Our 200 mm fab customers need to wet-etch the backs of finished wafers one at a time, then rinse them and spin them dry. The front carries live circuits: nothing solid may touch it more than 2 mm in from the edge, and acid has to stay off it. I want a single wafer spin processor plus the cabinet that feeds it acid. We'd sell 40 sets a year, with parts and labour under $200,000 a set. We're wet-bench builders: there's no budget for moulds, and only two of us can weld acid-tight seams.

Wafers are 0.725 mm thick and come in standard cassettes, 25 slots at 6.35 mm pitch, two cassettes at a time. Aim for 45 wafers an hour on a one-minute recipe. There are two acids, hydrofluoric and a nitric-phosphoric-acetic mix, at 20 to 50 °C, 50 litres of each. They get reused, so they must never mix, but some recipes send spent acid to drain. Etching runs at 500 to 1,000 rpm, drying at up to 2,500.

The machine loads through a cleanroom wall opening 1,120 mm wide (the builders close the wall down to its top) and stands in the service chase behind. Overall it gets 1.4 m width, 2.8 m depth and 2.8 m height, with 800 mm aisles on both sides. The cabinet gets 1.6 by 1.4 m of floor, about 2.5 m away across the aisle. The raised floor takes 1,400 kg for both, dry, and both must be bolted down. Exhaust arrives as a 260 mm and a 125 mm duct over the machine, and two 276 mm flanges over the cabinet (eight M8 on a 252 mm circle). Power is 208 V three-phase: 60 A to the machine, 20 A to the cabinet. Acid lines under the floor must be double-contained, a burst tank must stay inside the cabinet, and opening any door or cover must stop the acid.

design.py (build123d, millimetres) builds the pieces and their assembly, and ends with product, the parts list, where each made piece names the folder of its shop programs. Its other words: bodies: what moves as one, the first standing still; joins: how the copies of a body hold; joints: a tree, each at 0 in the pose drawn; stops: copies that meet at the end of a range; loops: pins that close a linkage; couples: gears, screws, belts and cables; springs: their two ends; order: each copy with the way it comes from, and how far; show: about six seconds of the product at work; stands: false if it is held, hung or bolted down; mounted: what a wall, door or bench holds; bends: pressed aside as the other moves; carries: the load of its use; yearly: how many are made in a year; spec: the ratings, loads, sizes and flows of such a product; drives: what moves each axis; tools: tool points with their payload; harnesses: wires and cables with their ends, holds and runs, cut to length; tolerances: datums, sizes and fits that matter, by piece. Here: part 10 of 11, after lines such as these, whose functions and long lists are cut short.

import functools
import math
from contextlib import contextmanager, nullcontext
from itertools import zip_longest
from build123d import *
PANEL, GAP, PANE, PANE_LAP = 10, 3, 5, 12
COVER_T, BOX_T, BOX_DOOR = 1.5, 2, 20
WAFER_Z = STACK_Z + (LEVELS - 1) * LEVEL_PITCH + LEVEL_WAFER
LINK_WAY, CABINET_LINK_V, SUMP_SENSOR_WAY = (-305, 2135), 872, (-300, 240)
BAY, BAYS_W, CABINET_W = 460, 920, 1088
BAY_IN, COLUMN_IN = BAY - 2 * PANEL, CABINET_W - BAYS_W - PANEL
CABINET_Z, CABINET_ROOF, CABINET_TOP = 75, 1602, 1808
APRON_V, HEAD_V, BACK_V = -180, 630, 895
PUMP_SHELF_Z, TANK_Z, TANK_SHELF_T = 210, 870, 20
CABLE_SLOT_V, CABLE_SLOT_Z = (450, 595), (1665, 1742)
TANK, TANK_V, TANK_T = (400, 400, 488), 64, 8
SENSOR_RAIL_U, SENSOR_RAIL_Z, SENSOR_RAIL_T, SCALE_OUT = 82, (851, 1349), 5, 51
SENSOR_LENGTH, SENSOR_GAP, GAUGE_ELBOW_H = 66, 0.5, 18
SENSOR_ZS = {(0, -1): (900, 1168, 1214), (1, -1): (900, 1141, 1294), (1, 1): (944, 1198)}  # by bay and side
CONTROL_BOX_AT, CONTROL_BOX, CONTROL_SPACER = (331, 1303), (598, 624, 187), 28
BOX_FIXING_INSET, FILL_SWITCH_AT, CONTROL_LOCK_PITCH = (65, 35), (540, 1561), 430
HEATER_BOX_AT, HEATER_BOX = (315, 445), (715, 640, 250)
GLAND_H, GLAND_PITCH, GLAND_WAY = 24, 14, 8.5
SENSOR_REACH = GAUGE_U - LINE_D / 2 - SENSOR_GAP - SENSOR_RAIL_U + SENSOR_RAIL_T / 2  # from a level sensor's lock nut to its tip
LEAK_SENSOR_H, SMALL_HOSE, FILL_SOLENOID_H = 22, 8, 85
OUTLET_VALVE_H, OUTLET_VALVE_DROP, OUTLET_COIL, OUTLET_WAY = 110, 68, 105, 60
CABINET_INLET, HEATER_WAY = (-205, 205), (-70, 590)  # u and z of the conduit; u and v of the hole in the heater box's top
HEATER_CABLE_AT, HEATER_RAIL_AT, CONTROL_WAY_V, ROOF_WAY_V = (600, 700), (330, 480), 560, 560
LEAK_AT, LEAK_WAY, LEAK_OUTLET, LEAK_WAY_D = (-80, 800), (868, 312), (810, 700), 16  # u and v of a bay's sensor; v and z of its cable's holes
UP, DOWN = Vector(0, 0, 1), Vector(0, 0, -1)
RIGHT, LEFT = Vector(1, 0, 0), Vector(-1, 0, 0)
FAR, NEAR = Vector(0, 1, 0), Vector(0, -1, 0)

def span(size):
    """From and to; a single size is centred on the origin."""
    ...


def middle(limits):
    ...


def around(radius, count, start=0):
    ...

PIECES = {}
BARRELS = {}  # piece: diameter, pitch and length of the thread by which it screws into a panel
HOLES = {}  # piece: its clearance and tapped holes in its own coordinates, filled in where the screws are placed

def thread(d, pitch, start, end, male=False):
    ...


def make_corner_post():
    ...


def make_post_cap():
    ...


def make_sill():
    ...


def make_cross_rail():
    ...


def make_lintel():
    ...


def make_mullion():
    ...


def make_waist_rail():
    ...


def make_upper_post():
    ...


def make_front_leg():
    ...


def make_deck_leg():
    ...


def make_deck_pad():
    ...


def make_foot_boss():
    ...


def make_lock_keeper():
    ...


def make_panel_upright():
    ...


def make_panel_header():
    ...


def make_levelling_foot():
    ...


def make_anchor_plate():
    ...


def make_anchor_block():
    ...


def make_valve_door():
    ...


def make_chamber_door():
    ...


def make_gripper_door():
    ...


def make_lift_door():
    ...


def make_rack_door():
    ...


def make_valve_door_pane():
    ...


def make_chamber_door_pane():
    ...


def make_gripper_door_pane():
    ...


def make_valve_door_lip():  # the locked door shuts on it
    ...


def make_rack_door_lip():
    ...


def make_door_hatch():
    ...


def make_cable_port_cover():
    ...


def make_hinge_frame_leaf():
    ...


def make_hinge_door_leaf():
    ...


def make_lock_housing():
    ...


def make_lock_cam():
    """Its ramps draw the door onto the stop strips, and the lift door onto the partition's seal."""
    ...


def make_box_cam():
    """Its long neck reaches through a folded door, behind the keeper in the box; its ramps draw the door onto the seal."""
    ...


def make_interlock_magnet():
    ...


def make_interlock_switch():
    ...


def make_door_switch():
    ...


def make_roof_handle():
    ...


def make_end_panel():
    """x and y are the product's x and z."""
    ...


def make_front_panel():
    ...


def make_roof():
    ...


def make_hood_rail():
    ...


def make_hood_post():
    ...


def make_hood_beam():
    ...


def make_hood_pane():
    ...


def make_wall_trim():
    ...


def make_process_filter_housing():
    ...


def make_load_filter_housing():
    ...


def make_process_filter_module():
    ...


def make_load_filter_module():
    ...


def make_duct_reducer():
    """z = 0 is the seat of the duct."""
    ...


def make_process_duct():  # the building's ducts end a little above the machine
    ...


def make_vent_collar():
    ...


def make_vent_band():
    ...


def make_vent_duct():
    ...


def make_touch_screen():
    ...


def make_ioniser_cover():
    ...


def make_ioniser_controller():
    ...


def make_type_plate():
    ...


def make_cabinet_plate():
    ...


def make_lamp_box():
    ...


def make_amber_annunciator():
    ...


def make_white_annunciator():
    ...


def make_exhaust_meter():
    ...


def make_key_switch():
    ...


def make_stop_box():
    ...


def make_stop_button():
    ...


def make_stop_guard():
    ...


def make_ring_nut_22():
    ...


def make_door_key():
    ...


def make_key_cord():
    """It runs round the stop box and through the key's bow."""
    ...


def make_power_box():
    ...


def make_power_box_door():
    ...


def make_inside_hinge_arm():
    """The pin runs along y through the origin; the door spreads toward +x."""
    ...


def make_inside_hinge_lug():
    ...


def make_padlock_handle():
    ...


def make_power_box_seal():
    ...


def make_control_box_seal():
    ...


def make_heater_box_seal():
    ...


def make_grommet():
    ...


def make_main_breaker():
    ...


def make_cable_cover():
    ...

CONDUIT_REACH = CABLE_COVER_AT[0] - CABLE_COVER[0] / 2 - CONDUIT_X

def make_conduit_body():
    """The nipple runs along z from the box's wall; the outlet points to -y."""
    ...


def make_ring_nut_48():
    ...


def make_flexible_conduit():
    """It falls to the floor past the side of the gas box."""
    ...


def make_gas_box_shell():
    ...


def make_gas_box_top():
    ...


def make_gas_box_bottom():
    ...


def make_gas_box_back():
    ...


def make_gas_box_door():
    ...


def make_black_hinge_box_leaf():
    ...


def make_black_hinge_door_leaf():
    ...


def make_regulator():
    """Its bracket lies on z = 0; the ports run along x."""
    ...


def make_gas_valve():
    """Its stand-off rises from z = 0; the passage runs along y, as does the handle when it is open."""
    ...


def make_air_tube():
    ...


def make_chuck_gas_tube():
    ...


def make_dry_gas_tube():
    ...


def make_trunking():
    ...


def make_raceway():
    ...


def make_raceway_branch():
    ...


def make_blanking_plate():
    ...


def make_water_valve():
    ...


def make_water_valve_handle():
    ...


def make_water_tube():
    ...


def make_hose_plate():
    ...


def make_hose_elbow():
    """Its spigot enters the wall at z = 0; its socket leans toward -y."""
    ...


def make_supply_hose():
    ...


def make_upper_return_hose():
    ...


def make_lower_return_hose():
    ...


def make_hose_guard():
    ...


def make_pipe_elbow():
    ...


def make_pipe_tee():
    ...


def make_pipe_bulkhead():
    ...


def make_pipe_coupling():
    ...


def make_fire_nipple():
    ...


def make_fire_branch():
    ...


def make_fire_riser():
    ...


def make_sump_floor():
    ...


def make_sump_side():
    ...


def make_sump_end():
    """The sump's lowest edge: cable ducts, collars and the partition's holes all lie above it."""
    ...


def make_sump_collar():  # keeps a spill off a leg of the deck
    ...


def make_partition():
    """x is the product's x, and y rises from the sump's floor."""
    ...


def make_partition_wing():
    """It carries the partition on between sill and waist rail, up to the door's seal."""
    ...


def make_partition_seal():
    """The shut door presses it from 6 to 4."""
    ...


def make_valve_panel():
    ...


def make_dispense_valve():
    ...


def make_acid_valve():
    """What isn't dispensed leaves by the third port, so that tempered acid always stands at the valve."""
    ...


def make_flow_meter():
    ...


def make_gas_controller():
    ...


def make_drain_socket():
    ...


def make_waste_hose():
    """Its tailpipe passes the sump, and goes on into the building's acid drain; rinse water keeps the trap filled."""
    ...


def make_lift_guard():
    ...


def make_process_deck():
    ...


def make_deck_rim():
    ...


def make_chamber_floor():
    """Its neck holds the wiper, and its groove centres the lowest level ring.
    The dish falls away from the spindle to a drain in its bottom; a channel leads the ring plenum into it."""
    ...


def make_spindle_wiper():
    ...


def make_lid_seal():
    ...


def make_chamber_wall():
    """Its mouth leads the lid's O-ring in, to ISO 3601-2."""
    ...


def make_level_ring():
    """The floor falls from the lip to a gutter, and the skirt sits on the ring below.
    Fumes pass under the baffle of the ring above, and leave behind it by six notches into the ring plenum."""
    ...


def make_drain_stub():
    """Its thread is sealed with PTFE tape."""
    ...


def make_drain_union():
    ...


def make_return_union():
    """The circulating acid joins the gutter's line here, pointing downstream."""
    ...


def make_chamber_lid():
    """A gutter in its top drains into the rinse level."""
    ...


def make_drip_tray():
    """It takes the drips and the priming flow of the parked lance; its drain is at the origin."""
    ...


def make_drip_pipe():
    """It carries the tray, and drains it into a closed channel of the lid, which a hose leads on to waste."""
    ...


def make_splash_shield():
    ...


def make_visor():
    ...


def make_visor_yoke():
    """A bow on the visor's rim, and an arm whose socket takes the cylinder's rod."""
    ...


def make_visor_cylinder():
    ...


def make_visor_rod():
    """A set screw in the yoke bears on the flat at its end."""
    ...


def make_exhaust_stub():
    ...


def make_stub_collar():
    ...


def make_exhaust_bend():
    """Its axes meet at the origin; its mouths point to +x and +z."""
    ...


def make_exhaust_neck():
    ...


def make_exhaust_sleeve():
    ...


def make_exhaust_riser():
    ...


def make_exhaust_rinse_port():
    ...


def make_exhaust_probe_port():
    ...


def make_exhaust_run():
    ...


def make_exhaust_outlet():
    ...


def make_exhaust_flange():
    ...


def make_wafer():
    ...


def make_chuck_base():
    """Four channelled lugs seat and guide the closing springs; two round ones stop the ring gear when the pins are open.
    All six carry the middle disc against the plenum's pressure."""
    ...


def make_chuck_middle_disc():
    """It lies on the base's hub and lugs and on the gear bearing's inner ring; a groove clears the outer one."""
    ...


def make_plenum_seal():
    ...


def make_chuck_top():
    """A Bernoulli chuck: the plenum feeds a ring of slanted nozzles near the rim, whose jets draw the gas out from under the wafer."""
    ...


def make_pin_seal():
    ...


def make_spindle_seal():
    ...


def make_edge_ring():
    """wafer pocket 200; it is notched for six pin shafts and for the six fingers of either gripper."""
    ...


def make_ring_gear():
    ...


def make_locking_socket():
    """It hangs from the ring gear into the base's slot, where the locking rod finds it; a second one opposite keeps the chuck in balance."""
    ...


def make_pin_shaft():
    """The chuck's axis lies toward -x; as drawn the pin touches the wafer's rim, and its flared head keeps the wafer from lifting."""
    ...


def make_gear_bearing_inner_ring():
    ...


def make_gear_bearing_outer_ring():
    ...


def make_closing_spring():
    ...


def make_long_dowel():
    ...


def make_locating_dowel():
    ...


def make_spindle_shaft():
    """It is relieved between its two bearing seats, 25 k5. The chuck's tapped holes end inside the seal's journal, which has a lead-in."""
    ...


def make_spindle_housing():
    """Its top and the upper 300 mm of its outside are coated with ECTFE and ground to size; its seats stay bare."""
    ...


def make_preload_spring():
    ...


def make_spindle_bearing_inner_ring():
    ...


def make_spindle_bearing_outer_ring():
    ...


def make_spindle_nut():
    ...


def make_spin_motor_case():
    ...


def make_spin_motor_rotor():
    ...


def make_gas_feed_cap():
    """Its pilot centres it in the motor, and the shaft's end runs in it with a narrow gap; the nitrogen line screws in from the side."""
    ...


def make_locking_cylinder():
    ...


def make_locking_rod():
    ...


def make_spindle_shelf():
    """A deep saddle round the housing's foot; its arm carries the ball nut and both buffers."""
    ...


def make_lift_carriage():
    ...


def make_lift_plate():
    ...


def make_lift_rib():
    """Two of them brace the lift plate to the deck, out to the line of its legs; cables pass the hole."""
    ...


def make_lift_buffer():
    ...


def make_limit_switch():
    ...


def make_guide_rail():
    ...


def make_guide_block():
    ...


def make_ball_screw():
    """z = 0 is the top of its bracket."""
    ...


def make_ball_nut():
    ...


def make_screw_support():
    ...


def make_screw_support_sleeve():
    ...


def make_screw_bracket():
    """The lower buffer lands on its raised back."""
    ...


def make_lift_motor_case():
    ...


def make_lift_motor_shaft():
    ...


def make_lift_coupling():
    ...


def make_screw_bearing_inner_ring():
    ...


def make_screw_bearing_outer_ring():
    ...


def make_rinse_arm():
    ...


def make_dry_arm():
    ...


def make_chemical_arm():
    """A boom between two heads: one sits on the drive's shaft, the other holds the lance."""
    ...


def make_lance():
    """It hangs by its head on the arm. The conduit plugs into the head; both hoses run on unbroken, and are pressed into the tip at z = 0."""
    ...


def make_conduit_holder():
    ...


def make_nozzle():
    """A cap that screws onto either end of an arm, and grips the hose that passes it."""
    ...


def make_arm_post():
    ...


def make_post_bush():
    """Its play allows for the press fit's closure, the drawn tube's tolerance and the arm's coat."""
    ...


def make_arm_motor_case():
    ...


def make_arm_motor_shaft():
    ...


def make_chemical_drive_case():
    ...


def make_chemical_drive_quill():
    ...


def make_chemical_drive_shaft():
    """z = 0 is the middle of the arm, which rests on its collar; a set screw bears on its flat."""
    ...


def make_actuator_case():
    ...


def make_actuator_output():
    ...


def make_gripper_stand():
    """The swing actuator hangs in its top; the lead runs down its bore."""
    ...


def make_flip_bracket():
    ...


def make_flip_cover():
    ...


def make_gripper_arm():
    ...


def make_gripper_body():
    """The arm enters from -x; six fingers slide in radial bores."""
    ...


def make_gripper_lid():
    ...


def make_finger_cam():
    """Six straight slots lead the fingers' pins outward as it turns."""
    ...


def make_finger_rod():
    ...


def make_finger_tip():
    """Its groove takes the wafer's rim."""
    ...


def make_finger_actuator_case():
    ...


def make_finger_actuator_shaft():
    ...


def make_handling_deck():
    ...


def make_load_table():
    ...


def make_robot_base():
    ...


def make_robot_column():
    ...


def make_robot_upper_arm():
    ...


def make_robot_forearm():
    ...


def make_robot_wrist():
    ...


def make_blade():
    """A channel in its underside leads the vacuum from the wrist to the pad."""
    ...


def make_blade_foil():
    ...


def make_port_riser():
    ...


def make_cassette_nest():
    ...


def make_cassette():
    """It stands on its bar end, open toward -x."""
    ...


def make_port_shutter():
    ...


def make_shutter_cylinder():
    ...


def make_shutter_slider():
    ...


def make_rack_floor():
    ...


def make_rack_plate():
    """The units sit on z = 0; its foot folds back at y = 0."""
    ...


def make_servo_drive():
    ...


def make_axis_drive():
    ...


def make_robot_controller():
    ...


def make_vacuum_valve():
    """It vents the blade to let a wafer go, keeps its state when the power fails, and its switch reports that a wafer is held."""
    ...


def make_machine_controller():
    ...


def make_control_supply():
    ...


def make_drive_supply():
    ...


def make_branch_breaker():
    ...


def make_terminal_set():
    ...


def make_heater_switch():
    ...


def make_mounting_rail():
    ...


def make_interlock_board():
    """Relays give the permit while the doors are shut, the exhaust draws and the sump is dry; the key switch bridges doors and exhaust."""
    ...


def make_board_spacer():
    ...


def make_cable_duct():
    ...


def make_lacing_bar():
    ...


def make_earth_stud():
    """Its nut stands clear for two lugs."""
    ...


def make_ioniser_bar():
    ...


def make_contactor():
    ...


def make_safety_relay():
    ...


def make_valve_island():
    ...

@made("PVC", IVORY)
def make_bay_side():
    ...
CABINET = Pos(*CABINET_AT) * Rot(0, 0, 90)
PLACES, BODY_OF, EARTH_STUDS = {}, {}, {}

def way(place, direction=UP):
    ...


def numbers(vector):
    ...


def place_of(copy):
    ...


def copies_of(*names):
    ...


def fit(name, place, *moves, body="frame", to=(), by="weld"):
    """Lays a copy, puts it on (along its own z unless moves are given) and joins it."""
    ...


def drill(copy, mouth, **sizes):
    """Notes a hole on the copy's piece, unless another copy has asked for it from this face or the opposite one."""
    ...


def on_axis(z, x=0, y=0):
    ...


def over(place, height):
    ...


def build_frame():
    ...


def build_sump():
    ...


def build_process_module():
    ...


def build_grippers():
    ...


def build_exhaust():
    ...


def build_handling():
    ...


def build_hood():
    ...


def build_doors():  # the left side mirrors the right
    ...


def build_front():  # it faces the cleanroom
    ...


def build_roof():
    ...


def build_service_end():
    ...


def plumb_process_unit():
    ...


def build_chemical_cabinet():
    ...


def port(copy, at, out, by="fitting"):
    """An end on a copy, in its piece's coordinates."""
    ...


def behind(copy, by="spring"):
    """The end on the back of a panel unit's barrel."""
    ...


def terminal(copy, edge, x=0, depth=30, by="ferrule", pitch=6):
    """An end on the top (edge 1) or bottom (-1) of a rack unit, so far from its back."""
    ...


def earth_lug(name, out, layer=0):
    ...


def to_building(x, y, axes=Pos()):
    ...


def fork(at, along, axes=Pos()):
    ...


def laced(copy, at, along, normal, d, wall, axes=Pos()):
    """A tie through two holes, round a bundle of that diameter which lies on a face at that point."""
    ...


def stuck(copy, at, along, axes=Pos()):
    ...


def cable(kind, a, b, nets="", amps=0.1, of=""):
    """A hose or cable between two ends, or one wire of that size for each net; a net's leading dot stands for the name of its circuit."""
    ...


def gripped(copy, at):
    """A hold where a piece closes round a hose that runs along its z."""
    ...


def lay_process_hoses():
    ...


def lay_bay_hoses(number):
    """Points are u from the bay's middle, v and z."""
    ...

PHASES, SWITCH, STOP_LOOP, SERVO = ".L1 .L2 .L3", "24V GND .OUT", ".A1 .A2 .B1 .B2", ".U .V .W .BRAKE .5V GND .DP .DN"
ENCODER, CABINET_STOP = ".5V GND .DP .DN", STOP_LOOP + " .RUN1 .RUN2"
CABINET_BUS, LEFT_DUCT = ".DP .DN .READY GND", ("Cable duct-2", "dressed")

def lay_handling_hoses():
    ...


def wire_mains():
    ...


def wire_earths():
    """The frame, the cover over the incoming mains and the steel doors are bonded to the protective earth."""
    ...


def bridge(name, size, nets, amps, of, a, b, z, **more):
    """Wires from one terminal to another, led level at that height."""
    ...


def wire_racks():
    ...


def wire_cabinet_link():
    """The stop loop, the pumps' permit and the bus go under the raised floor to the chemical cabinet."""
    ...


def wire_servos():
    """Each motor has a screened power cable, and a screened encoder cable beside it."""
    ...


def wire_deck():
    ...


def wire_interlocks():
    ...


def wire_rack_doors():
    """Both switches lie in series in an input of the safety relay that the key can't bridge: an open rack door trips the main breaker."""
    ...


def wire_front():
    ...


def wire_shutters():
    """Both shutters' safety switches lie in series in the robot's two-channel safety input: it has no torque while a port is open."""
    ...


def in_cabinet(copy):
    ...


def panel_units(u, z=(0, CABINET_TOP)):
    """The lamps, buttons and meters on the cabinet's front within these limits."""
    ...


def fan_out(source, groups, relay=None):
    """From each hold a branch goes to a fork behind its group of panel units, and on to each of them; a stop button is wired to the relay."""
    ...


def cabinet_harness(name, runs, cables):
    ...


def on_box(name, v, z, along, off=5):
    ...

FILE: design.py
def wire_side_boxes():
    (u, z), v = CABINET_INLET, HEATER_BOX_AT[0] - HEATER_BOX[0] / 2 - CONDUIT_REACH
    supply, rail = to_building(u, v, CABINET), terminal("Terminal set-3", -1, pitch=14)
    earth, split = earth_lug("Heater box", way(CABINET, NEAR)), fork((-170, 20, z), FAR, CABINET)
    cabinet_harness("Cabinet mains", [[supply, (u, v, z - 25), (u, v + 25, z), (u, v + 150, z), split, "twisted"], [split, (-50, 200, 300), rail],
                                      [split, (-120, 60, 140), earth]],
                    [cable("6 mm2 600 V", supply, rail, PHASES, 16, "CABINET"), cable("6 mm2 600 V", supply, earth, "PE")])

    rail, breaker = terminal("Terminal set-3", 1, pitch=14), terminal("Branch breaker-3", 1, pitch=18)
    supply, fused = terminal("Control supply-2", -1, 0, 80), terminal("Branch breaker-3", -1, 0, 58, pitch=18)
    isolator, earth, (u, v) = behind("Cabinet isolator-1", "ferrule"), earth_lug("Control box", DOWN), HEATER_WAY
    back = over(place_of("Cabinet isolator-1"), -BARRELS["Cabinet isolator"][2])
    isolator["pins"] = {str(k + 1): numbers((back * Pos(point)).position) for k, point in enumerate(around(7, 6))}
    low, high = on_box("Heater", 330, 650, FAR, 8), fork((u - 8, CONTROL_WAY_V, 1020), UP, CABINET)
    middle_fork = fork((-115, 240, 1050), NEAR, CABINET)
    cabinet_harness("Isolator wiring", [[rail, low, "ties"], [breaker, low], [fused, (-80, 282, 395), (-108, 282, 430), (-100, 282, 570), low],
                                        [low, (u, 540, 670), (u - 8, v, 765), (u - 8, CONTROL_WAY_V, 990), high, "grey sleeve"], [high, earth],
                                        [high, (-100, 480, 1060), middle_fork, "ties"], [middle_fork, isolator], [middle_fork, supply]],
                    [cable("4 mm2 600 V", rail, isolator, PHASES, 16, "CABINET"), cable("4 mm2 600 V", isolator, breaker, PHASES, 15, "ISOLATED"),
                     cable("4 mm2", rail, earth, "PE"),
                     cable("2.5 mm2 600 V", fused, supply, ".L1 .L3", 1, "HEAT"), cable("2.5 mm2", rail, supply, "PE")])
    power = "2.5 mm2 600 V"
    bridge("Heater feed", power, PHASES, 15, "HEAT", terminal("Branch breaker-3", -1, 0, 28, pitch=18), terminal("Contactor-2", -1, 0, 28, pitch=16),
           370, after="Heater switch-2")
    bridge("Cabinet 24 V", "1 mm2", "24V GND", 4, "", terminal("Control supply-2", 1, 20), terminal("Machine controller-2", -1, 0), 1295)
    bridge("Cabinet safety supply", "0.75 mm2", "24V GND", 2.2, "", terminal("Control supply-2", -1, -20, 18),
           terminal("Safety relay-2", -1, 0, 18), 1098, after="Safety relay-2")
    for k, phases in enumerate((".L1 .L2", ".L2 .L3")):
        switch, name, (v, z) = f"Heater switch-{k + 1}", ("First", "Second")[k], HEATER_CABLE_AT
        bridge(f"{name} heater switch", power, phases, 9, "HEATING", terminal("Contactor-2", 1, 0, 50 - 25 * k, pitch=16),
               terminal(switch, 1, 0, 50 - 25 * k, pitch=16), 575 + 10 * k)
        bridge(f"{name} heater earth", "2.5 mm2", "PE", 0, "", terminal("Terminal set-3", -1, -28, 34 - 18 * k),
               terminal(switch, -1, 0, 34 - 18 * k), 335 + 50 * k, after="Heater switch-2")
        onward = [stuck("Tank shelf-1", (230, 700, TANK_Z - TANK_SHELF_T - 5), RIGHT, CABINET), (BAY - 40, v, 770), (BAY + 40, v, 770)] if k else []
        ends = terminal(switch, -1, 0, 60 + 25 * k, pitch=10), port(f"Heat exchanger-{k + 1}", (-84, 15, 215), LEFT, "lead")
        cabinet_harness(f"{name} heater cable", [[ends[0], (-50, 500, 340 + 20 * k), on_box("Heater", v + 10 - 20 * k, 520, UP),
                                                  (-55, v + 10 - 20 * k, z - 40),
                                                  gripped("Heater gland-1", (span(GLAND_PITCH)[1 - k], 0, GLAND_H - 5)),
                                                  *onward, (BAY * k + 190, v, 480), ends[1]]],
                        [cable("3x2.5 cable", *ends, phases + " PE", 9, f"HEATER{k + 1}")])

    plug, hold = terminal("Machine controller-2", -1, 100, 60, "pluggable 3.81"), on_box("Control", 140, 1270, NEAR)
    relay = terminal("Safety relay-2", -1, 0, 45)
    runs, wires = fan_out(plug, [(hold, panel_units((-300, 0), z)) for z in ((1000, 1300), (1300, 1600))], relay)
    cabinet_harness("Control box buttons", [[plug, hold], [relay, (-72, 335, 1085), on_box("Control", 215, 1110, NEAR), hold, "ties"], *runs],
                    [*wires, cable("0.25 mm2", relay, plug, "CABINET_SAFE_24V", 0.01)])
    switch, inputs, (v, z) = behind("Toggle switch-3", "solder"), terminal("Machine controller-2", 1, -135, 100), FILL_SWITCH_AT
    door, side = BOX_T + 2.5 - CONTROL_SPACER - CONTROL_BOX[2] - GAP - BOX_DOOR, CONTROL_BOX_AT[0] + CONTROL_BOX[0] / 2 - BOX_T - 2.5
    loop = [stuck("Control box door-1", (door, v + 30, z - 130), DOWN, CABINET),
            stuck("Control box-1", (door + 60, side, 1200), DOWN, CABINET)]  # along the hinge
    cabinet_harness("Fill switch cable",
                    [[switch, *loop, (-110, side - 20, 1160), on_box("Control", side - 50, 1400, UP, 2.5), (-90, 500, 1530), inputs]],
                    [cable("3x0.25 cable", inputs, switch, "24V .AUTO .HAND", 0.02, "FILL")])
    plug, holds = terminal("Machine controller-2", -1, -100, 60, "pluggable 3.81"), [on_box("Heater", v, 720, NEAR) for v in (450, 220)]
    runs, wires = fan_out(plug, [(holds[1], panel_units((-300, 0), z)) for z in ((0, 620), (620, 800))])
    contactor, *switches = (terminal(copy, 1, 0, 90) for copy in ("Contactor-2", *copies_of("Heater switch")))
    relay, hold, (u, v) = terminal("Safety relay-2", 1, 0, 20), on_box("Control", 520, 1130, DOWN), HEATER_WAY
    cabinet_harness("Heater controls", [[plug, (-55, 505, 1240), hold, (u + 12, CONTROL_WAY_V - 5, 990), (u + 10, v, 765), holds[0], "grey sleeve"],
                                        [*holds, "ties"], *runs, *[[holds[0], end] for end in (contactor, *switches)],
                                        [relay, (-50, 400, 1290), (-48, 490, 1230), hold]],
                    [*wires, cable("0.5 mm2", relay, contactor, "CABINET_SAFE_24V GND", 0.3),
                     *[cable("0.5 mm2", plug, end, ".ON GND", 0.02, f"HEAT{k + 1}") for k, end in enumerate(switches)]])


SAFETY_NETS = ("CABINET_SAFE", "CABINET_STOP", "COVER", "LEAK")


def box_cable(number, name, lay_out):
    """A harness from a connector on the control box's top, and the wires from that connector down to the controller and the safety relay."""
    copy = f"Box connector-{number}"
    plug = port(copy, UP * 60, UP, "M23") | {"on": "Control box-1", "drawn": copy, "fitted_in_place": True, "keyed": "keyway"}
    runs, cables = lay_out(plug)
    cabinet_harness(name, runs, cables)
    socket, inputs = behind(copy, "solder"), terminal("Machine controller-2", 1, (95, 95, 0, -95)[number - 1], (90, 40, 65, 65)[number - 1], "D-sub")
    nets = [net for _, *ends, nets, _ in cables if plug in ends for net in nets]
    back = over(place_of(copy), -BARRELS["Box connector"][2])
    contacts = [point for k in (1, 2, 3, 4) for point in around(2.4 * k, 6 * k)]
    socket["pins"] = {str(k + 1): numbers((back * Pos(contacts[k])).position) for k in range(len(nets))}
    relay, runs = terminal("Safety relay-2", 1, 0, 60 if number == 1 else 95, pitch=5), [[socket, inputs, "ties"]]
    ends = [relay if net.startswith(SAFETY_NETS) else inputs for net in nets]
    if relay in ends:
        runs.append([socket, *([(-168, 130, 1400), (-165, 290, 1310)] if number == 1 else [(-172, 360, 1350)]), relay, "ties"])
    cabinet_harness(f"{name}, inside", runs, [cable("0.25 mm2", socket, end, net, 0.05) for end, net in zip(ends, nets)])


def through_slot(u, lane):
    return [(u + shift, middle(CABLE_SLOT_V) + 30 * lane, CABLE_SLOT_Z[0] + 25) for shift in (-30, 30)]


def on_bay_roof(u, v, along, off=6):
    return stuck(f"Bay roof-{int(u // BAY) + 1}", (u, v, CABINET_ROOF + off), along, CABINET)


def first_instruments(plug):
    hold = on_bay_roof(230, 260, NEAR)
    runs, wires = fan_out(plug, [(hold, panel_units(u)) for u in ((0, BAY / 2), (BAY / 2, BAY))])
    return [[plug, (-140, 390, 1760), *through_slot(0, 0), hold, "grey sleeve"], *runs], wires


def second_instruments(plug):
    holds, (u, _, z) = [on_bay_roof(BAY + 200, 440, RIGHT), on_bay_roof(BAY + 280, 280, NEAR)], in_cabinet("Flow display-1")
    column = stuck("Column deck-2", (u, 330, CABINET_ROOF + 4), NEAR, CABINET)
    drill("Column deck-2", CABINET * Pos(u + 30, 220, CABINET_ROOF), d=20, depth=PANEL)
    runs, wires = fan_out(plug, [(holds[1], panel_units((BAY, 760))), (holds[1], panel_units((760, BAYS_W))),
                                 (column, panel_units((BAYS_W, CABINET_W), (CABINET_ROOF, CABINET_TOP))),
                                 (column, (u + 30, 225, CABINET_ROOF + 15), (u + 30, 215, z + 25), ["Flow display-1"])])
    return [[plug, (-105, 200, 1810), (-70, 400, 1740), *through_slot(0, -1), on_bay_roof(250, 460, RIGHT), *through_slot(BAY, -1), *holds,
             "grey sleeve"],
            [holds[0], *through_slot(BAYS_W, -1), column, "ties"], *runs], wires


def bay_sensors(plug):
    """Level and temperature; the eight covers' switches in series on two channels; pump, fill and outlet solenoids, fed by the safety relay."""
    runs, cables, heads, covers, valves, sensors = [], [], [], [], [], iter(copies_of("Level sensor"))
    for bay in range(2):
        centre, under, shelf = BAY * (bay + 0.5), TANK_Z - TANK_SHELF_T - 8, f"Tank shelf-{bay + 1}"
        front, back = (stuck(shelf, (centre - 45, v, under), FAR, CABINET) for v in (110, 480))
        for number, ((owner, hand), heights) in enumerate(SENSOR_ZS.items(), 1):
            if owner == bay:
                web = centre + hand * (SENSOR_RAIL_U - SENSOR_RAIL_T / 2)
                tie = laced(f"Sensor rail-{number}", (web, TANK_V - 28, 1065), DOWN, LEFT * hand, 7, SENSOR_RAIL_T, CABINET)
                runs.append([tie, (web - hand * 8, 18, 940), (web - hand * 12, 20, 850), front])
                for z in heights:
                    end = port(next(sensors), UP * (SENSOR_LENGTH - SENSOR_REACH), UP, "lead")
                    runs.append([end, (centre + hand * 20, 34, z - 30), tie if z > tie["at"][2] else front])
                    cables.append(cable("3x0.25 cable", plug, end, SWITCH, 0.02, f"LEVEL{len(cables) + 1}"))

        def on_wall(v, z, along):
            return stuck(("Bay outer side-1", "Bay bolted side-1")[bay], (centre + 4 - BAY_IN / 2, v, z), along, CABINET)

        covers += [port(f"Interlock switch-{4 * bay + k + 1}", UP * 24, UP, "lead") for k in range(4)]
        flap, filter_pane, tank_pane, bay_pane = covers[-4:]
        probe, pumps = port(f"Heat exchanger-{bay + 1}", (-84, -15, 240), LEFT, "M8"), port(f"Air manifold-{bay + 1}", (0, 52, 64), FAR, "M8")
        fill, top = port(f"Fill solenoid-{bay + 1}", UP * FILL_SOLENOID_H, UP, "M8"), fork((centre - 20, 540, 1520), UP, CABINET)
        heads.append(on_bay_roof(centre - 130, ROOF_WAY_V + 20, LEFT, 11))
        outlet = port(f"Outlet valve-{bay + 1}", (0, -OUTLET_COIL, -OUTLET_VALVE_DROP), NEAR, "M8")
        valves.append([outlet, (centre + 40, 205, 810), (centre - 15, 260, 815), back])
        runs += [[flap, on_wall(-60, 460, UP), on_wall(70, 760, UP), front], [probe, (centre - 10, 560, 600), back],
                 [filter_pane, on_wall(700, 820, NEAR), back], [tank_pane, on_wall(700, 1490, NEAR), top], [bay_pane, on_wall(300, 1490, FAR), top],
                 [pumps, stuck(shelf, (centre + 175, 380, under + 5), FAR, CABINET), (centre + 70, 450, under - 10), back], [fill, top],
                 [front, back, (centre - 30, 565, 860),
                  stuck(("First tank wall-1", "Second tank wall-1")[bay], (centre - 30, TANK_V + TANK[1] + 8, 1200), UP, CABINET), top,
                  (centre, ROOF_WAY_V, CABINET_ROOF - 5), heads[-1], "ties"]]
        cables += [cable("3x0.25 cable", plug, probe, ".1 .2 .3", 0.01, f"PT100_{bay + 1}"),
                   cable("3x0.25 cable", plug, pumps, "CABINET_SAFE_24V .FEED .RETURN", 0.17, f"PUMP{bay + 1}"),
                   cable("2x0.25 cable", plug, fill, "CABINET_SAFE_24V .OPEN", 0.33, f"FILL{bay + 1}"),
                   cable("2x0.25 cable", plug, outlet, "CABINET_SAFE_24V .OPEN", 0.33, f"OUTLET{bay + 1}")]
    cables += [cable("2x0.25 cable", a, b, f".A{k} .B{k}", 0.02, "COVER") for k, (a, b) in enumerate(zip([plug, *covers], [*covers, plug]))]
    return [[plug, (-140, 440, 1745), *through_slot(0, 1), heads[0], "sleeve"], [heads[0], *through_slot(BAY, 1), heads[1], "ties"], *runs,
            *valves], cables


def leak_alarm(plug):
    """With the link to the process unit, which goes on under the raised floor."""
    end, unit = terminal("Leak amplifier-1", -1, 25), to_building(-20, CABINET_LINK_V, CABINET)
    wall = [stuck("Bay outer side-1", (-6, v, z), DOWN, CABINET) for v, z in ((660, 1590), (650, 890), (CABINET_LINK_V, 640), (CABINET_LINK_V, 200))]
    return ([[plug, (-150, 190, 1725), (-60, 450, 1680), (-14, 610, 1670), wall[0], (-10, 615, 1480), (-10, 615, 1000), wall[1], "grey sleeve"],
             [wall[1], (-20, 690, 810), (-25, 760, 785), end], [wall[1], (-8, 710, 785), *wall[2:], unit, "grey sleeve"]],
            [cable("4x0.25 cable", plug, end, "24V GND .1 .2", of="LEAK"), cable("6x0.25 cable", plug, unit, CABINET_STOP, of="CABINET_STOP"),
             cable("4x0.25 screened cable", plug, unit, CABINET_BUS, of="CABINET")])


def wire_cabinet():
    wire_side_boxes()
    for number, (name, lay_out) in enumerate((("Leak alarm", leak_alarm), ("Second instruments", second_instruments),
                                              ("First instruments", first_instruments), ("Bay sensors", bay_sensors)), 1):
        box_cable(number, name, lay_out)
    amplifier = terminal("Leak amplifier-1", -1, -15)
    sensors = [port(copy, UP * LEAK_SENSOR_H, UP, "M8") for copy in copies_of("Leak sensor")[1:]]
    backs = [stuck(f"Bay back-{int(u // BAY) + 1}", (u, BACK_V - PANEL - 4, LEAK_WAY[1]), LEFT, CABINET) for u in (80, BAY - 90, BAY + 80)]
    wall = stuck("Bay outer side-1", (PANEL + 4, 845, 560), UP, CABINET)
    cabinet_harness("Leak sensors", [[sensors[0], (BAY / 2 + LEAK_AT[0], LEAK_AT[1], 230), backs[0]],
                                     [sensors[1], (1.5 * BAY + LEAK_AT[0], LEAK_AT[1], 230), backs[2], *[(BAY - u, *LEAK_WAY) for u in span(30)],
                                      backs[1], backs[0], wall, *[(u, *LEAK_OUTLET) for u in (25, -15)], amplifier]],
                    [cable("3x0.25 cable", amplifier, end, SWITCH, 0.02, f"BAY{k + 1}") for k, end in enumerate(sensors)])


FREE_LENGTHS = {  # between the ends and holds of each harness, in the order of its runs
    "Air inlet": [367.5], "Chuck gas inlet": [213.5], "Dry gas inlet": [266.5], "Air supply": [560, 465, 310, 215],
    "Chuck gas supply": [310, 310, 485], "Dry gas supply": [295, 420, 465], "Rinse water": [595, 275, 1212], "Dry gas": [620, 1265],
    "Chuck gas": [520, 350], "Chamber drain": [700], "Drip tray drain": [1240], "Waste vent": [430],
    "Acid hoses": [265, 260, 279, 920, 1375, 506, 506], "First acid circulation": [555, 210], "Second acid circulation": [805, 210],
    "Second acid pilot": [460], "First acid pilot": [360], "Dry gas pilot": [735], "Rinse pilot": [700], "Visor up": [245, 415, 185],
    "Visor down": [250, 415, 180], "Visor lock release": [250, 415, 185], "Locking rod air": [500], "Exhaust probe": [855],
    "Right finger air": [315, 485, 240, 160], "Right shutter air": [710, 320, 330, 325], "Left finger air": [135, 395, 410, 500, 240, 160],
    "Left shutter air": [720, 265, 620, 255, 330, 325], "House vacuum": [245], "Blade vacuum": [485], "Rack purge": [685], "Mains": [1430, 340, 255],
    "Feeder": [64, 245, 380, 465, 1603, 195, 505, 70, 555], "Frame earth": [376], "Power box door earth": [190], "Heater box door earth": [190],
    "Control box door earth": [190], "Cable cover earth": [325], "Drive feed": [177], "Control feed": [254], "Rack earth": [294],
    "Contactor feed": [384], "Control mains": [110], "Control supply mains": [200], "48 V": [191], "24 V": [139], "Safety supply": [98],
    "Contactor coil": [285], "Drive mains": [75, 155, 160, 370, 170, 105, 105, 240], "Interlock wiring": [65, 95, 80, 190, 165], "Field bus 1": [220],
    "Field bus 2": [595], "Field bus 3": [150], "Field bus 4": [460], "Robot cable": [495, 515], "Robot signal cable": [235, 755],
    "Vacuum valve cable": [345], "Cabinet link": [425, 210, 285], "Spin motor cable": [225, 495, 145, 455], "Lift motor cable": [335, 395, 275],
    "Left swing lead": [255], "Left deck cables": [165, 370, 41, 51, 200, 240, 270, 165, 125, 250, 435, 355, 190, 285, 150, 205, 230, 200],
    "Right swing lead": [255], "Right deck cables": [255, 650, 455, 51, 220, 280, 205, 290, 825, 295, 140, 260, 435, 230, 255, 310, 125, 685],
    "Left interlocks": [160, 90, 90, 120, 465, 320, 855, 265, 330, 170, 385, 387, 705, 1620, 265, 215, 150, 85, 150, 255, 200, 71, 285],
    "Right interlocks": [160, 90, 90, 120, 465, 305, 855, 255, 330, 235, 145, 250, 515, 495, 1650, 230, 395, 610, 210, 90, 150, 240, 140, 425, 205,
    290, 195], "Ioniser cable": [155, 580, 515, 385, 190, 290, 135], "Fan cables": [325, 275, 1631, 735, 755, 160, 550, 560, 415, 190, 320],
    "Rack door interlocks": [345, 340, 310, 420, 190, 535], "Front cables": [110, 215, 240, 140, 320, 160, 140, 320, 160, 455, 395, 155, 125, 350],
    "Shutter interlocks": [190, 425, 235, 445, 415, 275], "Cabinet mains": [405, 415, 155],
    "Isolator wiring": [210, 155, 395, 615, 105, 350, 165, 95], "Heater feed": [158], "Cabinet 24 V": [124], "Cabinet safety supply": [98],
    "First heater switch": [118], "First heater cable": [385, 260, 420], "Second heater switch": [194], "Second heater cable": [305, 260, 295, 785],
    "Control box buttons": [135, 190, 230, 180, 105, 105, 100, 105, 265, 95, 120, 110], "Fill switch cable": [160, 275, 365, 275],
    "Heater controls": [250, 565, 240, 275, 105, 105, 105, 105, 215, 100, 100, 255, 245, 240, 285], "Leak alarm": [685, 740, 240, 365, 455, 200],
    "Leak alarm, inside": [190, 540], "Second instruments": [845, 480, 205, 535, 235, 85, 150, 255, 105, 95, 95, 105, 105, 100, 100, 110, 115, 105,
    220, 92, 95, 280, 85], "Second instruments, inside": [190], "First instruments": [770, 260, 100, 105, 110, 135, 260, 105, 95, 95, 105, 100, 110,
    100], "First instruments, inside": [135], "Bay sensors": [480, 540, 310, 150, 155, 195, 140, 345, 240, 485, 175, 350, 170, 285, 280, 340, 250,
    275, 260, 385, 470, 340, 235, 310, 150, 140, 280, 390, 205, 180, 140, 345, 240, 480, 175, 350, 170, 285, 280, 340, 250, 275, 260, 385, 470, 340,
    235, 385, 385], "Bay sensors, inside": [150, 370], "Leak sensors": [210, 210, 180, 300, 300, 345], "First air inlet": [1197],
    "First regulator air": [160], "First pump air": [1325], "First stroke air 1": [380], "First stroke air 2": [430], "First stroke air 3": [475],
    "First stroke air 4": [505], "First cooling inlet": [1800], "First cooling feed": [2050], "First cooling return": [1490],
    "First filter drain": [960], "First filter waste": [520], "First tank overflow": [1470], "First bypass line": [790], "First lift line": [1350],
    "First tank drain line": [465], "First waste line": [710], "First filling hose": [595], "First stack probe": [855], "Second air inlet": [1055],
    "Second regulator air": [123], "Second pump air": [1675], "Second stroke air 1": [380], "Second stroke air 2": [430],
    "Second stroke air 3": [475], "Second stroke air 4": [505], "Second cooling inlet": [1805], "Second cooling feed": [1575],
    "Second cooling return": [985], "Second filter drain": [960], "Second filter waste": [520], "Second tank overflow": [1470],
    "Second bypass line": [790], "Second lift line": [1350], "Second tank drain line": [465], "Second waste line": [710],
    "Second filling hose": [510], "Second stack probe": [855], "Vent probe": [1255], "First heater earth": [360], "Second heater earth": [314],
}


def build_machine():
    build_frame()
    build_sump()
    build_process_module()
    build_grippers()
    build_exhaust()
    build_handling()
    build_hood()
    fit("Wafer", on_axis(WAFER_Z), UP * 1100, body="spin")  # it is laid in while the pins are open
    build_doors()
    build_service_end()
    plumb_process_unit()
    build_front()
    build_roof()
    build_chemical_cabinet()
    for step in (lay_process_hoses, lay_handling_hoses, wire_mains, wire_earths, wire_racks, wire_cabinet_link, wire_servos, wire_deck,
                 wire_interlocks, wire_rack_doors, wire_front, wire_shutters, wire_cabinet):
        step()
    for bay in range(2):
        lay_bay_hoses(bay)


build_machine()


def placed(name, shape):
    return [place * shape for place in PLACES[name]]


def with_threads(name):
    """A piece's entry; a bought unit lists its barrel and its tapped holes."""
    entry = PIECES[name]
    threads = list(entry.get("threads", []))
    if name in BARRELS:
        d, pitch, length = BARRELS[name]
        threads.append(thread(d, pitch, (0, 0, 0), (0, 0, -length), True))
    if "bought" in entry:
        threads += [thread(hole["tap"], hole["pitch"], hole["at"], numbers(Vector(hole["at"]) + Vector(hole["along"]) * hole["depth"]))
                    for hole in HOLES.get(name, []) if "tap" in hole]
    return entry | ({"threads": threads} if threads else {})


if __name__ == "__main__":
    assembly = Compound(children=[
        *placed("Corner post", make_corner_post()),  # Corner post
        *placed("Post cap", make_post_cap()),  # Post cap
        *placed("Sill", make_sill()),  # Sill
        *placed("Cross rail", make_cross_rail()),  # Cross rail
        *placed("Lintel", make_lintel()),  # Lintel
        *placed("Mullion", make_mullion()),  # Mullion
        *placed("Waist rail", make_waist_rail()),  # Waist rail
        *placed("Upper post", make_upper_post()),  # Upper post
        *placed("Front leg", make_front_leg()),  # Front leg
        *placed("Deck leg", make_deck_leg()),  # Deck leg
        *placed("Deck pad", make_deck_pad()),  # Deck pad
        *placed("Foot boss", make_foot_boss()),  # Foot boss
        *placed("Lock keeper", make_lock_keeper()),  # Lock keeper
        *placed("Panel upright", make_panel_upright()),  # Panel upright
        *placed("Panel header", make_panel_header()),  # Panel header
        *placed("Levelling foot", make_levelling_foot()),  # Levelling foot
        *placed("Anchor plate", make_anchor_plate()),  # Anchor plate
        *placed("Anchor block", make_anchor_block()),  # Anchor block
        *placed("Valve door", make_valve_door()),  # Valve door
        *placed("Chamber door", make_chamber_door()),  # Chamber door
        *placed("Gripper door", make_gripper_door()),  # Gripper door
        *placed("Lift door", make_lift_door()),  # Lift door
        *placed("Rack door", make_rack_door()),  # Rack door
        *placed("Valve door pane", make_valve_door_pane()),  # Valve door pane
        *placed("Chamber door pane", make_chamber_door_pane()),  # Chamber door pane
        *placed("Gripper door pane", make_gripper_door_pane()),  # Gripper door pane
        *placed("Valve door lip", make_valve_door_lip()),  # Valve door lip
        *placed("Rack door lip", make_rack_door_lip()),  # Rack door lip
        *placed("Door hatch", make_door_hatch()),  # Door hatch
        *placed("Cable port cover", make_cable_port_cover()),  # Cable port cover
        *placed("Hinge frame leaf", make_hinge_frame_leaf()),  # Hinge frame leaf
        *placed("Hinge door leaf", make_hinge_door_leaf()),  # Hinge door leaf
        *placed("Lock housing", make_lock_housing()),  # Lock housing
        *placed("Lock cam", make_lock_cam()),  # Lock cam
        *placed("Box cam", make_box_cam()),  # Box cam
        *placed("Interlock magnet", make_interlock_magnet()),  # Interlock magnet
        *placed("Interlock switch", make_interlock_switch()),  # Interlock switch
        *placed("Door switch", make_door_switch()),  # Door switch
        *placed("Roof handle", make_roof_handle()),  # Roof handle
        *placed("End panel", make_end_panel()),  # End panel
        *placed("Front panel", make_front_panel()),  # Front panel
        *placed("Roof", make_roof()),  # Roof
        *placed("Hood rail", make_hood_rail()),  # Hood rail
        *placed("Hood post", make_hood_post()),  # Hood post
        *placed("Hood beam", make_hood_beam()),  # Hood beam
        *placed("Hood pane", make_hood_pane()),  # Hood pane
        *placed("Wall trim", make_wall_trim()),  # Wall trim
        *placed("Process filter housing", make_process_filter_housing()),  # Process filter housing
        *placed("Load filter housing", make_load_filter_housing()),  # Load filter housing
        *placed("Process filter module", make_process_filter_module()),  # Process filter module
        *placed("Load filter module", make_load_filter_module()),  # Load filter module
        *placed("Duct reducer", make_duct_reducer()),  # Duct reducer
        *placed("Process duct", make_process_duct()),  # Process duct
        *placed("Vent collar", make_vent_collar()),  # Vent collar
        *placed("Vent band", make_vent_band()),  # Vent band
        *placed("Vent duct", make_vent_duct()),  # Vent duct
        *placed("Touch screen", make_touch_screen()),  # Touch screen
        *placed("Ioniser cover", make_ioniser_cover()),  # Ioniser cover
        *placed("Ioniser controller", make_ioniser_controller()),  # Ioniser controller
        *placed("Type plate", make_type_plate()),  # Type plate
        *placed("Cabinet plate", make_cabinet_plate()),  # Cabinet plate
        *placed("Lamp box", make_lamp_box()),  # Lamp box
        *placed("Amber annunciator", make_amber_annunciator()),  # Amber annunciator
        *placed("White annunciator", make_white_annunciator()),  # White annunciator
        *placed("Exhaust meter", make_exhaust_meter()),  # Exhaust meter
        *placed("Key switch", make_key_switch()),  # Key switch
        *placed("Stop box", make_stop_box()),  # Stop box
        *placed("Stop button", make_stop_button()),  # Stop button
        *placed("Stop guard", make_stop_guard()),  # Stop guard
        *placed("Ring nut 22", make_ring_nut_22()),  # Ring nut 22
        *placed("Door key", make_door_key()),  # Door key
        *placed("Key cord", make_key_cord()),  # Key cord
        *placed("Power box", make_power_box()),  # Power box
        *placed("Power box door", make_power_box_door()),  # Power box door
        *placed("Inside hinge arm", make_inside_hinge_arm()),  # Inside hinge arm
        *placed("Inside hinge lug", make_inside_hinge_lug()),  # Inside hinge lug
        *placed("Padlock handle", make_padlock_handle()),  # Padlock handle
        *placed("Power box seal", make_power_box_seal()),  # Power box seal
        *placed("Control box seal", make_control_box_seal()),  # Control box seal
        *placed("Heater box seal", make_heater_box_seal()),  # Heater box seal
        *placed("Grommet", make_grommet()),  # Grommet
        *placed("Main breaker", make_main_breaker()),  # Main breaker
        *placed("Cable cover", make_cable_cover()),  # Cable cover
        *placed("Conduit body", make_conduit_body()),  # Conduit body
        *placed("Ring nut 48", make_ring_nut_48()),  # Ring nut 48
        *placed("Flexible conduit", make_flexible_conduit()),  # Flexible conduit
        *placed("Gas box shell", make_gas_box_shell()),  # Gas box shell
        *placed("Gas box top", make_gas_box_top()),  # Gas box top
        *placed("Gas box bottom", make_gas_box_bottom()),  # Gas box bottom
        *placed("Gas box back", make_gas_box_back()),  # Gas box back
        *placed("Gas box door", make_gas_box_door()),  # Gas box door
        *placed("Black hinge box leaf", make_black_hinge_box_leaf()),  # Black hinge box leaf
        *placed("Black hinge door leaf", make_black_hinge_door_leaf()),  # Black hinge door leaf
        *placed("Regulator", make_regulator()),  # Regulator
        *placed("Gas valve", make_gas_valve()),  # Gas valve
        *placed("Air tube", make_air_tube()),  # Air tube
        *placed("Chuck gas tube", make_chuck_gas_tube()),  # Chuck gas tube
        *placed("Dry gas tube", make_dry_gas_tube()),  # Dry gas tube
        *placed("Trunking", make_trunking()),  # Trunking
        *placed("Raceway", make_raceway()),  # Raceway
        *placed("Raceway branch", make_raceway_branch()),  # Raceway branch
        *placed("Blanking plate", make_blanking_plate()),  # Blanking plate

        *placed("Water valve", make_water_valve()),  # Water valve
        *placed("Water valve handle", make_water_valve_handle()),  # Water valve handle
        *placed("Water tube", make_water_tube()),  # Water tube
        *placed("Hose plate", make_hose_plate()),  # Hose plate
        *placed("Hose elbow", make_hose_elbow()),  # Hose elbow
        *placed("Supply hose", make_supply_hose()),  # Supply hose
        *placed("Upper return hose", make_upper_return_hose()),  # Upper return hose
        *placed("Lower return hose", make_lower_return_hose()),  # Lower return hose
        *placed("Hose guard", make_hose_guard()),  # Hose guard
        *placed("Pipe elbow", make_pipe_elbow()),  # Pipe elbow
        *placed("Pipe tee", make_pipe_tee()),  # Pipe tee
        *placed("Pipe bulkhead", make_pipe_bulkhead()),  # Pipe bulkhead
        *placed("Pipe coupling", make_pipe_coupling()),  # Pipe coupling
        *placed("Fire nipple", make_fire_nipple()),  # Fire nipple
        *placed("Fire branch", make_fire_branch()),  # Fire branch
        *placed("Fire riser", make_fire_riser()),  # Fire riser
        *placed("Sump floor", make_sump_floor()),  # Sump floor
        *placed("Sump side", make_sump_side()),  # Sump side
        *placed("Sump end", make_sump_end()),  # Sump end
        *placed("Sump collar", make_sump_collar()),  # Sump collar
        *placed("Partition", make_partition()),  # Partition
        *placed("Partition wing", make_partition_wing()),  # Partition wing
        *placed("Partition seal", make_partition_seal()),  # Partition seal
        *placed("Valve panel", make_valve_panel()),  # Valve panel
        *placed("Dispense valve", make_dispense_valve()),  # Dispense valve
        *placed("Acid valve", make_acid_valve()),  # Acid valve
        *placed("Flow meter", make_flow_meter()),  # Flow meter
        *placed("Gas controller", make_gas_controller()),  # Gas controller
        *placed("Drain socket", make_drain_socket()),  # Drain socket
        *placed("Waste hose", make_waste_hose()),  # Waste hose
        *placed("Lift guard", make_lift_guard()),  # Lift guard
        *placed("Process deck", make_process_deck()),  # Process deck
        *placed("Deck rim", make_deck_rim()),  # Deck rim
        *placed("Chamber floor", make_chamber_floor()),  # Chamber floor
        *placed("Spindle wiper", make_spindle_wiper()),  # Spindle wiper
        *placed("Lid seal", make_lid_seal()),  # Lid seal
        *placed("Chamber wall", make_chamber_wall()),  # Chamber wall
        *placed("Level ring", make_level_ring()),  # Level ring
        *placed("Drain stub", make_drain_stub()),  # Drain stub
        *placed("Drain union", make_drain_union()),  # Drain union
        *placed("Return union", make_return_union()),  # Return union
        *placed("Chamber lid", make_chamber_lid()),  # Chamber lid
        *placed("Drip tray", make_drip_tray()),  # Drip tray
        *placed("Drip pipe", make_drip_pipe()),  # Drip pipe
        *placed("Splash shield", make_splash_shield()),  # Splash shield
        *placed("Visor", make_visor()),  # Visor
        *placed("Visor yoke", make_visor_yoke()),  # Visor yoke
        *placed("Visor cylinder", make_visor_cylinder()),  # Visor cylinder
        *placed("Visor rod", make_visor_rod()),  # Visor rod
        *placed("Exhaust stub", make_exhaust_stub()),  # Exhaust stub
        *placed("Stub collar", make_stub_collar()),  # Stub collar
        *placed("Exhaust bend", make_exhaust_bend()),  # Exhaust bend
        *placed("Exhaust neck", make_exhaust_neck()),  # Exhaust neck
        *placed("Exhaust sleeve", make_exhaust_sleeve()),  # Exhaust sleeve
        *placed("Exhaust riser", make_exhaust_riser()),  # Exhaust riser
        *placed("Exhaust rinse port", make_exhaust_rinse_port()),  # Exhaust rinse port
        *placed("Exhaust probe port", make_exhaust_probe_port()),  # Exhaust probe port
        *placed("Exhaust run", make_exhaust_run()),  # Exhaust run
        *placed("Exhaust outlet", make_exhaust_outlet()),  # Exhaust outlet
        *placed("Exhaust flange", make_exhaust_flange()),  # Exhaust flange
        *placed("Wafer", make_wafer()),  # Wafer
        *placed("Chuck base", make_chuck_base()),  # Chuck base
        *placed("Chuck middle disc", make_chuck_middle_disc()),  # Chuck middle disc
        *placed("Plenum seal", make_plenum_seal()),  # Plenum seal
        *placed("Chuck top", make_chuck_top()),  # Chuck top
        *placed("Pin seal", make_pin_seal()),  # Pin seal
        *placed("Spindle seal", make_spindle_seal()),  # Spindle seal
        *placed("Edge ring", make_edge_ring()),  # Edge ring
        *placed("Ring gear", make_ring_gear()),  # Ring gear
        *placed("Locking socket", make_locking_socket()),  # Locking socket
        *placed("Pin shaft", make_pin_shaft()),  # Pin shaft
        *placed("Gear bearing inner ring", make_gear_bearing_inner_ring()),  # Gear bearing inner ring
        *placed("Gear bearing outer ring", make_gear_bearing_outer_ring()),  # Gear bearing outer ring
        *placed("Closing spring", make_closing_spring()),  # Closing spring
        *placed("Long dowel", make_long_dowel()),  # Long dowel
        *placed("Locating dowel", make_locating_dowel()),  # Locating dowel
        *placed("Spindle shaft", make_spindle_shaft()),  # Spindle shaft
        *placed("Spindle housing", make_spindle_housing()),  # Spindle housing
        *placed("Preload spring", make_preload_spring()),  # Preload spring
        *placed("Spindle bearing inner ring", make_spindle_bearing_inner_ring()),  # Spindle bearing inner ring
        *placed("Spindle bearing outer ring", make_spindle_bearing_outer_ring()),  # Spindle bearing outer ring
        *placed("Spindle nut", make_spindle_nut()),  # Spindle nut
        *placed("Spin motor case", make_spin_motor_case()),  # Spin motor case
        *placed("Spin motor rotor", make_spin_motor_rotor()),  # Spin motor rotor
        *placed("Gas feed cap", make_gas_feed_cap()),  # Gas feed cap
        *placed("Locking cylinder", make_locking_cylinder()),  # Locking cylinder
        *placed("Locking rod", make_locking_rod()),  # Locking rod
        *placed("Spindle shelf", make_spindle_shelf()),  # Spindle shelf
        *placed("Lift carriage", make_lift_carriage()),  # Lift carriage
        *placed("Lift plate", make_lift_plate()),  # Lift plate
        *placed("Lift rib", make_lift_rib()),  # Lift rib
        *placed("Lift buffer", make_lift_buffer()),  # Lift buffer
        *placed("Limit switch", make_limit_switch()),  # Limit switch
        *placed("Guide rail", make_guide_rail()),  # Guide rail
        *placed("Guide block", make_guide_block()),  # Guide block
        *placed("Ball screw", make_ball_screw()),  # Ball screw
        *placed("Ball nut", make_ball_nut()),  # Ball nut
        *placed("Screw support", make_screw_support()),  # Screw support
        *placed("Screw support sleeve", make_screw_support_sleeve()),  # Screw support sleeve
        *placed("Screw bracket", make_screw_bracket()),  # Screw bracket
        *placed("Lift motor case", make_lift_motor_case()),  # Lift motor case
        *placed("Lift motor shaft", make_lift_motor_shaft()),  # Lift motor shaft
        *placed("Lift coupling", make_lift_coupling()),  # Lift coupling
        *placed("Screw bearing inner ring", make_screw_bearing_inner_ring()),  # Screw bearing inner ring
        *placed("Screw bearing outer ring", make_screw_bearing_outer_ring()),  # Screw bearing outer ring
        *placed("Rinse arm", make_rinse_arm()),  # Rinse arm
        *placed("Dry arm", make_dry_arm()),  # Dry arm
        *placed("Chemical arm", make_chemical_arm()),  # Chemical arm
        *placed("Lance", make_lance()),  # Lance
        *placed("Conduit holder", make_conduit_holder()),  # Conduit holder
        *placed("Nozzle", make_nozzle()),  # Nozzle
        *placed("Arm post", make_arm_post()),  # Arm post
        *placed("Post bush", make_post_bush()),  # Post bush
        *placed("Arm motor case", make_arm_motor_case()),  # Arm motor case
        *placed("Arm motor shaft", make_arm_motor_shaft()),  # Arm motor shaft
        *placed("Chemical drive case", make_chemical_drive_case()),  # Chemical drive case
        *placed("Chemical drive quill", make_chemical_drive_quill()),  # Chemical drive quill
        *placed("Chemical drive shaft", make_chemical_drive_shaft()),  # Chemical drive shaft
        *placed("Actuator case", make_actuator_case()),  # Actuator case
        *placed("Actuator output", make_actuator_output()),  # Actuator output
        *placed("Gripper stand", make_gripper_stand()),  # Gripper stand
        *placed("Flip bracket", make_flip_bracket()),  # Flip bracket
        *placed("Flip cover", make_flip_cover()),  # Flip cover
        *placed("Gripper arm", make_gripper_arm()),  # Gripper arm
        *placed("Gripper body", make_gripper_body()),  # Gripper body
        *placed("Gripper lid", make_gripper_lid()),  # Gripper lid
        *placed("Finger cam", make_finger_cam()),  # Finger cam
        *placed("Finger rod", make_finger_rod()),  # Finger rod
        *placed("Finger tip", make_finger_tip()),  # Finger tip
        *placed("Finger actuator case", make_finger_actuator_case()),  # Finger actuator case
        *placed("Finger actuator shaft", make_finger_actuator_shaft()),  # Finger actuator shaft
        *placed("Handling deck", make_handling_deck()),  # Handling deck
        *placed("Load table", make_load_table()),  # Load table
        *placed("Robot base", make_robot_base()),  # Robot base
        *placed("Robot column", make_robot_column()),  # Robot column
        *placed("Robot upper arm", make_robot_upper_arm()),  # Robot upper arm
        *placed("Robot forearm", make_robot_forearm()),  # Robot forearm
        *placed("Robot wrist", make_robot_wrist()),  # Robot wrist
        *placed("Blade", make_blade()),  # Blade
        *placed("Blade foil", make_blade_foil()),  # Blade foil
        *placed("Port riser", make_port_riser()),  # Port riser
        *placed("Cassette nest", make_cassette_nest()),  # Cassette nest
        *placed("Cassette", make_cassette()),  # Cassette
        *placed("Port shutter", make_port_shutter()),  # Port shutter
        *placed("Shutter cylinder", make_shutter_cylinder()),  # Shutter cylinder
        *placed("Shutter slider", make_shutter_slider()),  # Shutter slider
        *placed("Rack floor", make_rack_floor()),  # Rack floor
        *placed("Rack plate", make_rack_plate()),  # Rack plate
        *placed("Servo drive", make_servo_drive()),  # Servo drive
        *placed("Axis drive", make_axis_drive()),  # Axis drive
        *placed("Robot controller", make_robot_controller()),  # Robot controller
        *placed("Vacuum valve", make_vacuum_valve()),  # Vacuum valve
        *placed("Machine controller", make_machine_controller()),  # Machine controller
        *placed("Control supply", make_control_supply()),  # Control supply
        *placed("Drive supply", make_drive_supply()),  # Drive supply
        *placed("Branch breaker", make_branch_breaker()),  # Branch breaker
        *placed("Terminal set", make_terminal_set()),  # Terminal set
        *placed("Heater switch", make_heater_switch()),  # Heater switch
        *placed("Mounting rail", make_mounting_rail()),  # Mounting rail
        *placed("Interlock board", make_interlock_board()),  # Interlock board
        *placed("Board spacer", make_board_spacer()),  # Board spacer
        *placed("Cable duct", make_cable_duct()),  # Cable duct
        *placed("Lacing bar", make_lacing_bar()),  # Lacing bar
        *placed("Earth stud", make_earth_stud()),  # Earth stud
        *placed("Ioniser bar", make_ioniser_bar()),  # Ioniser bar
        *placed("Contactor", make_contactor()),  # Contactor
        *placed("Safety relay", make_safety_relay()),  # Safety relay
        *placed("Valve island", make_valve_island()),  # Valve island
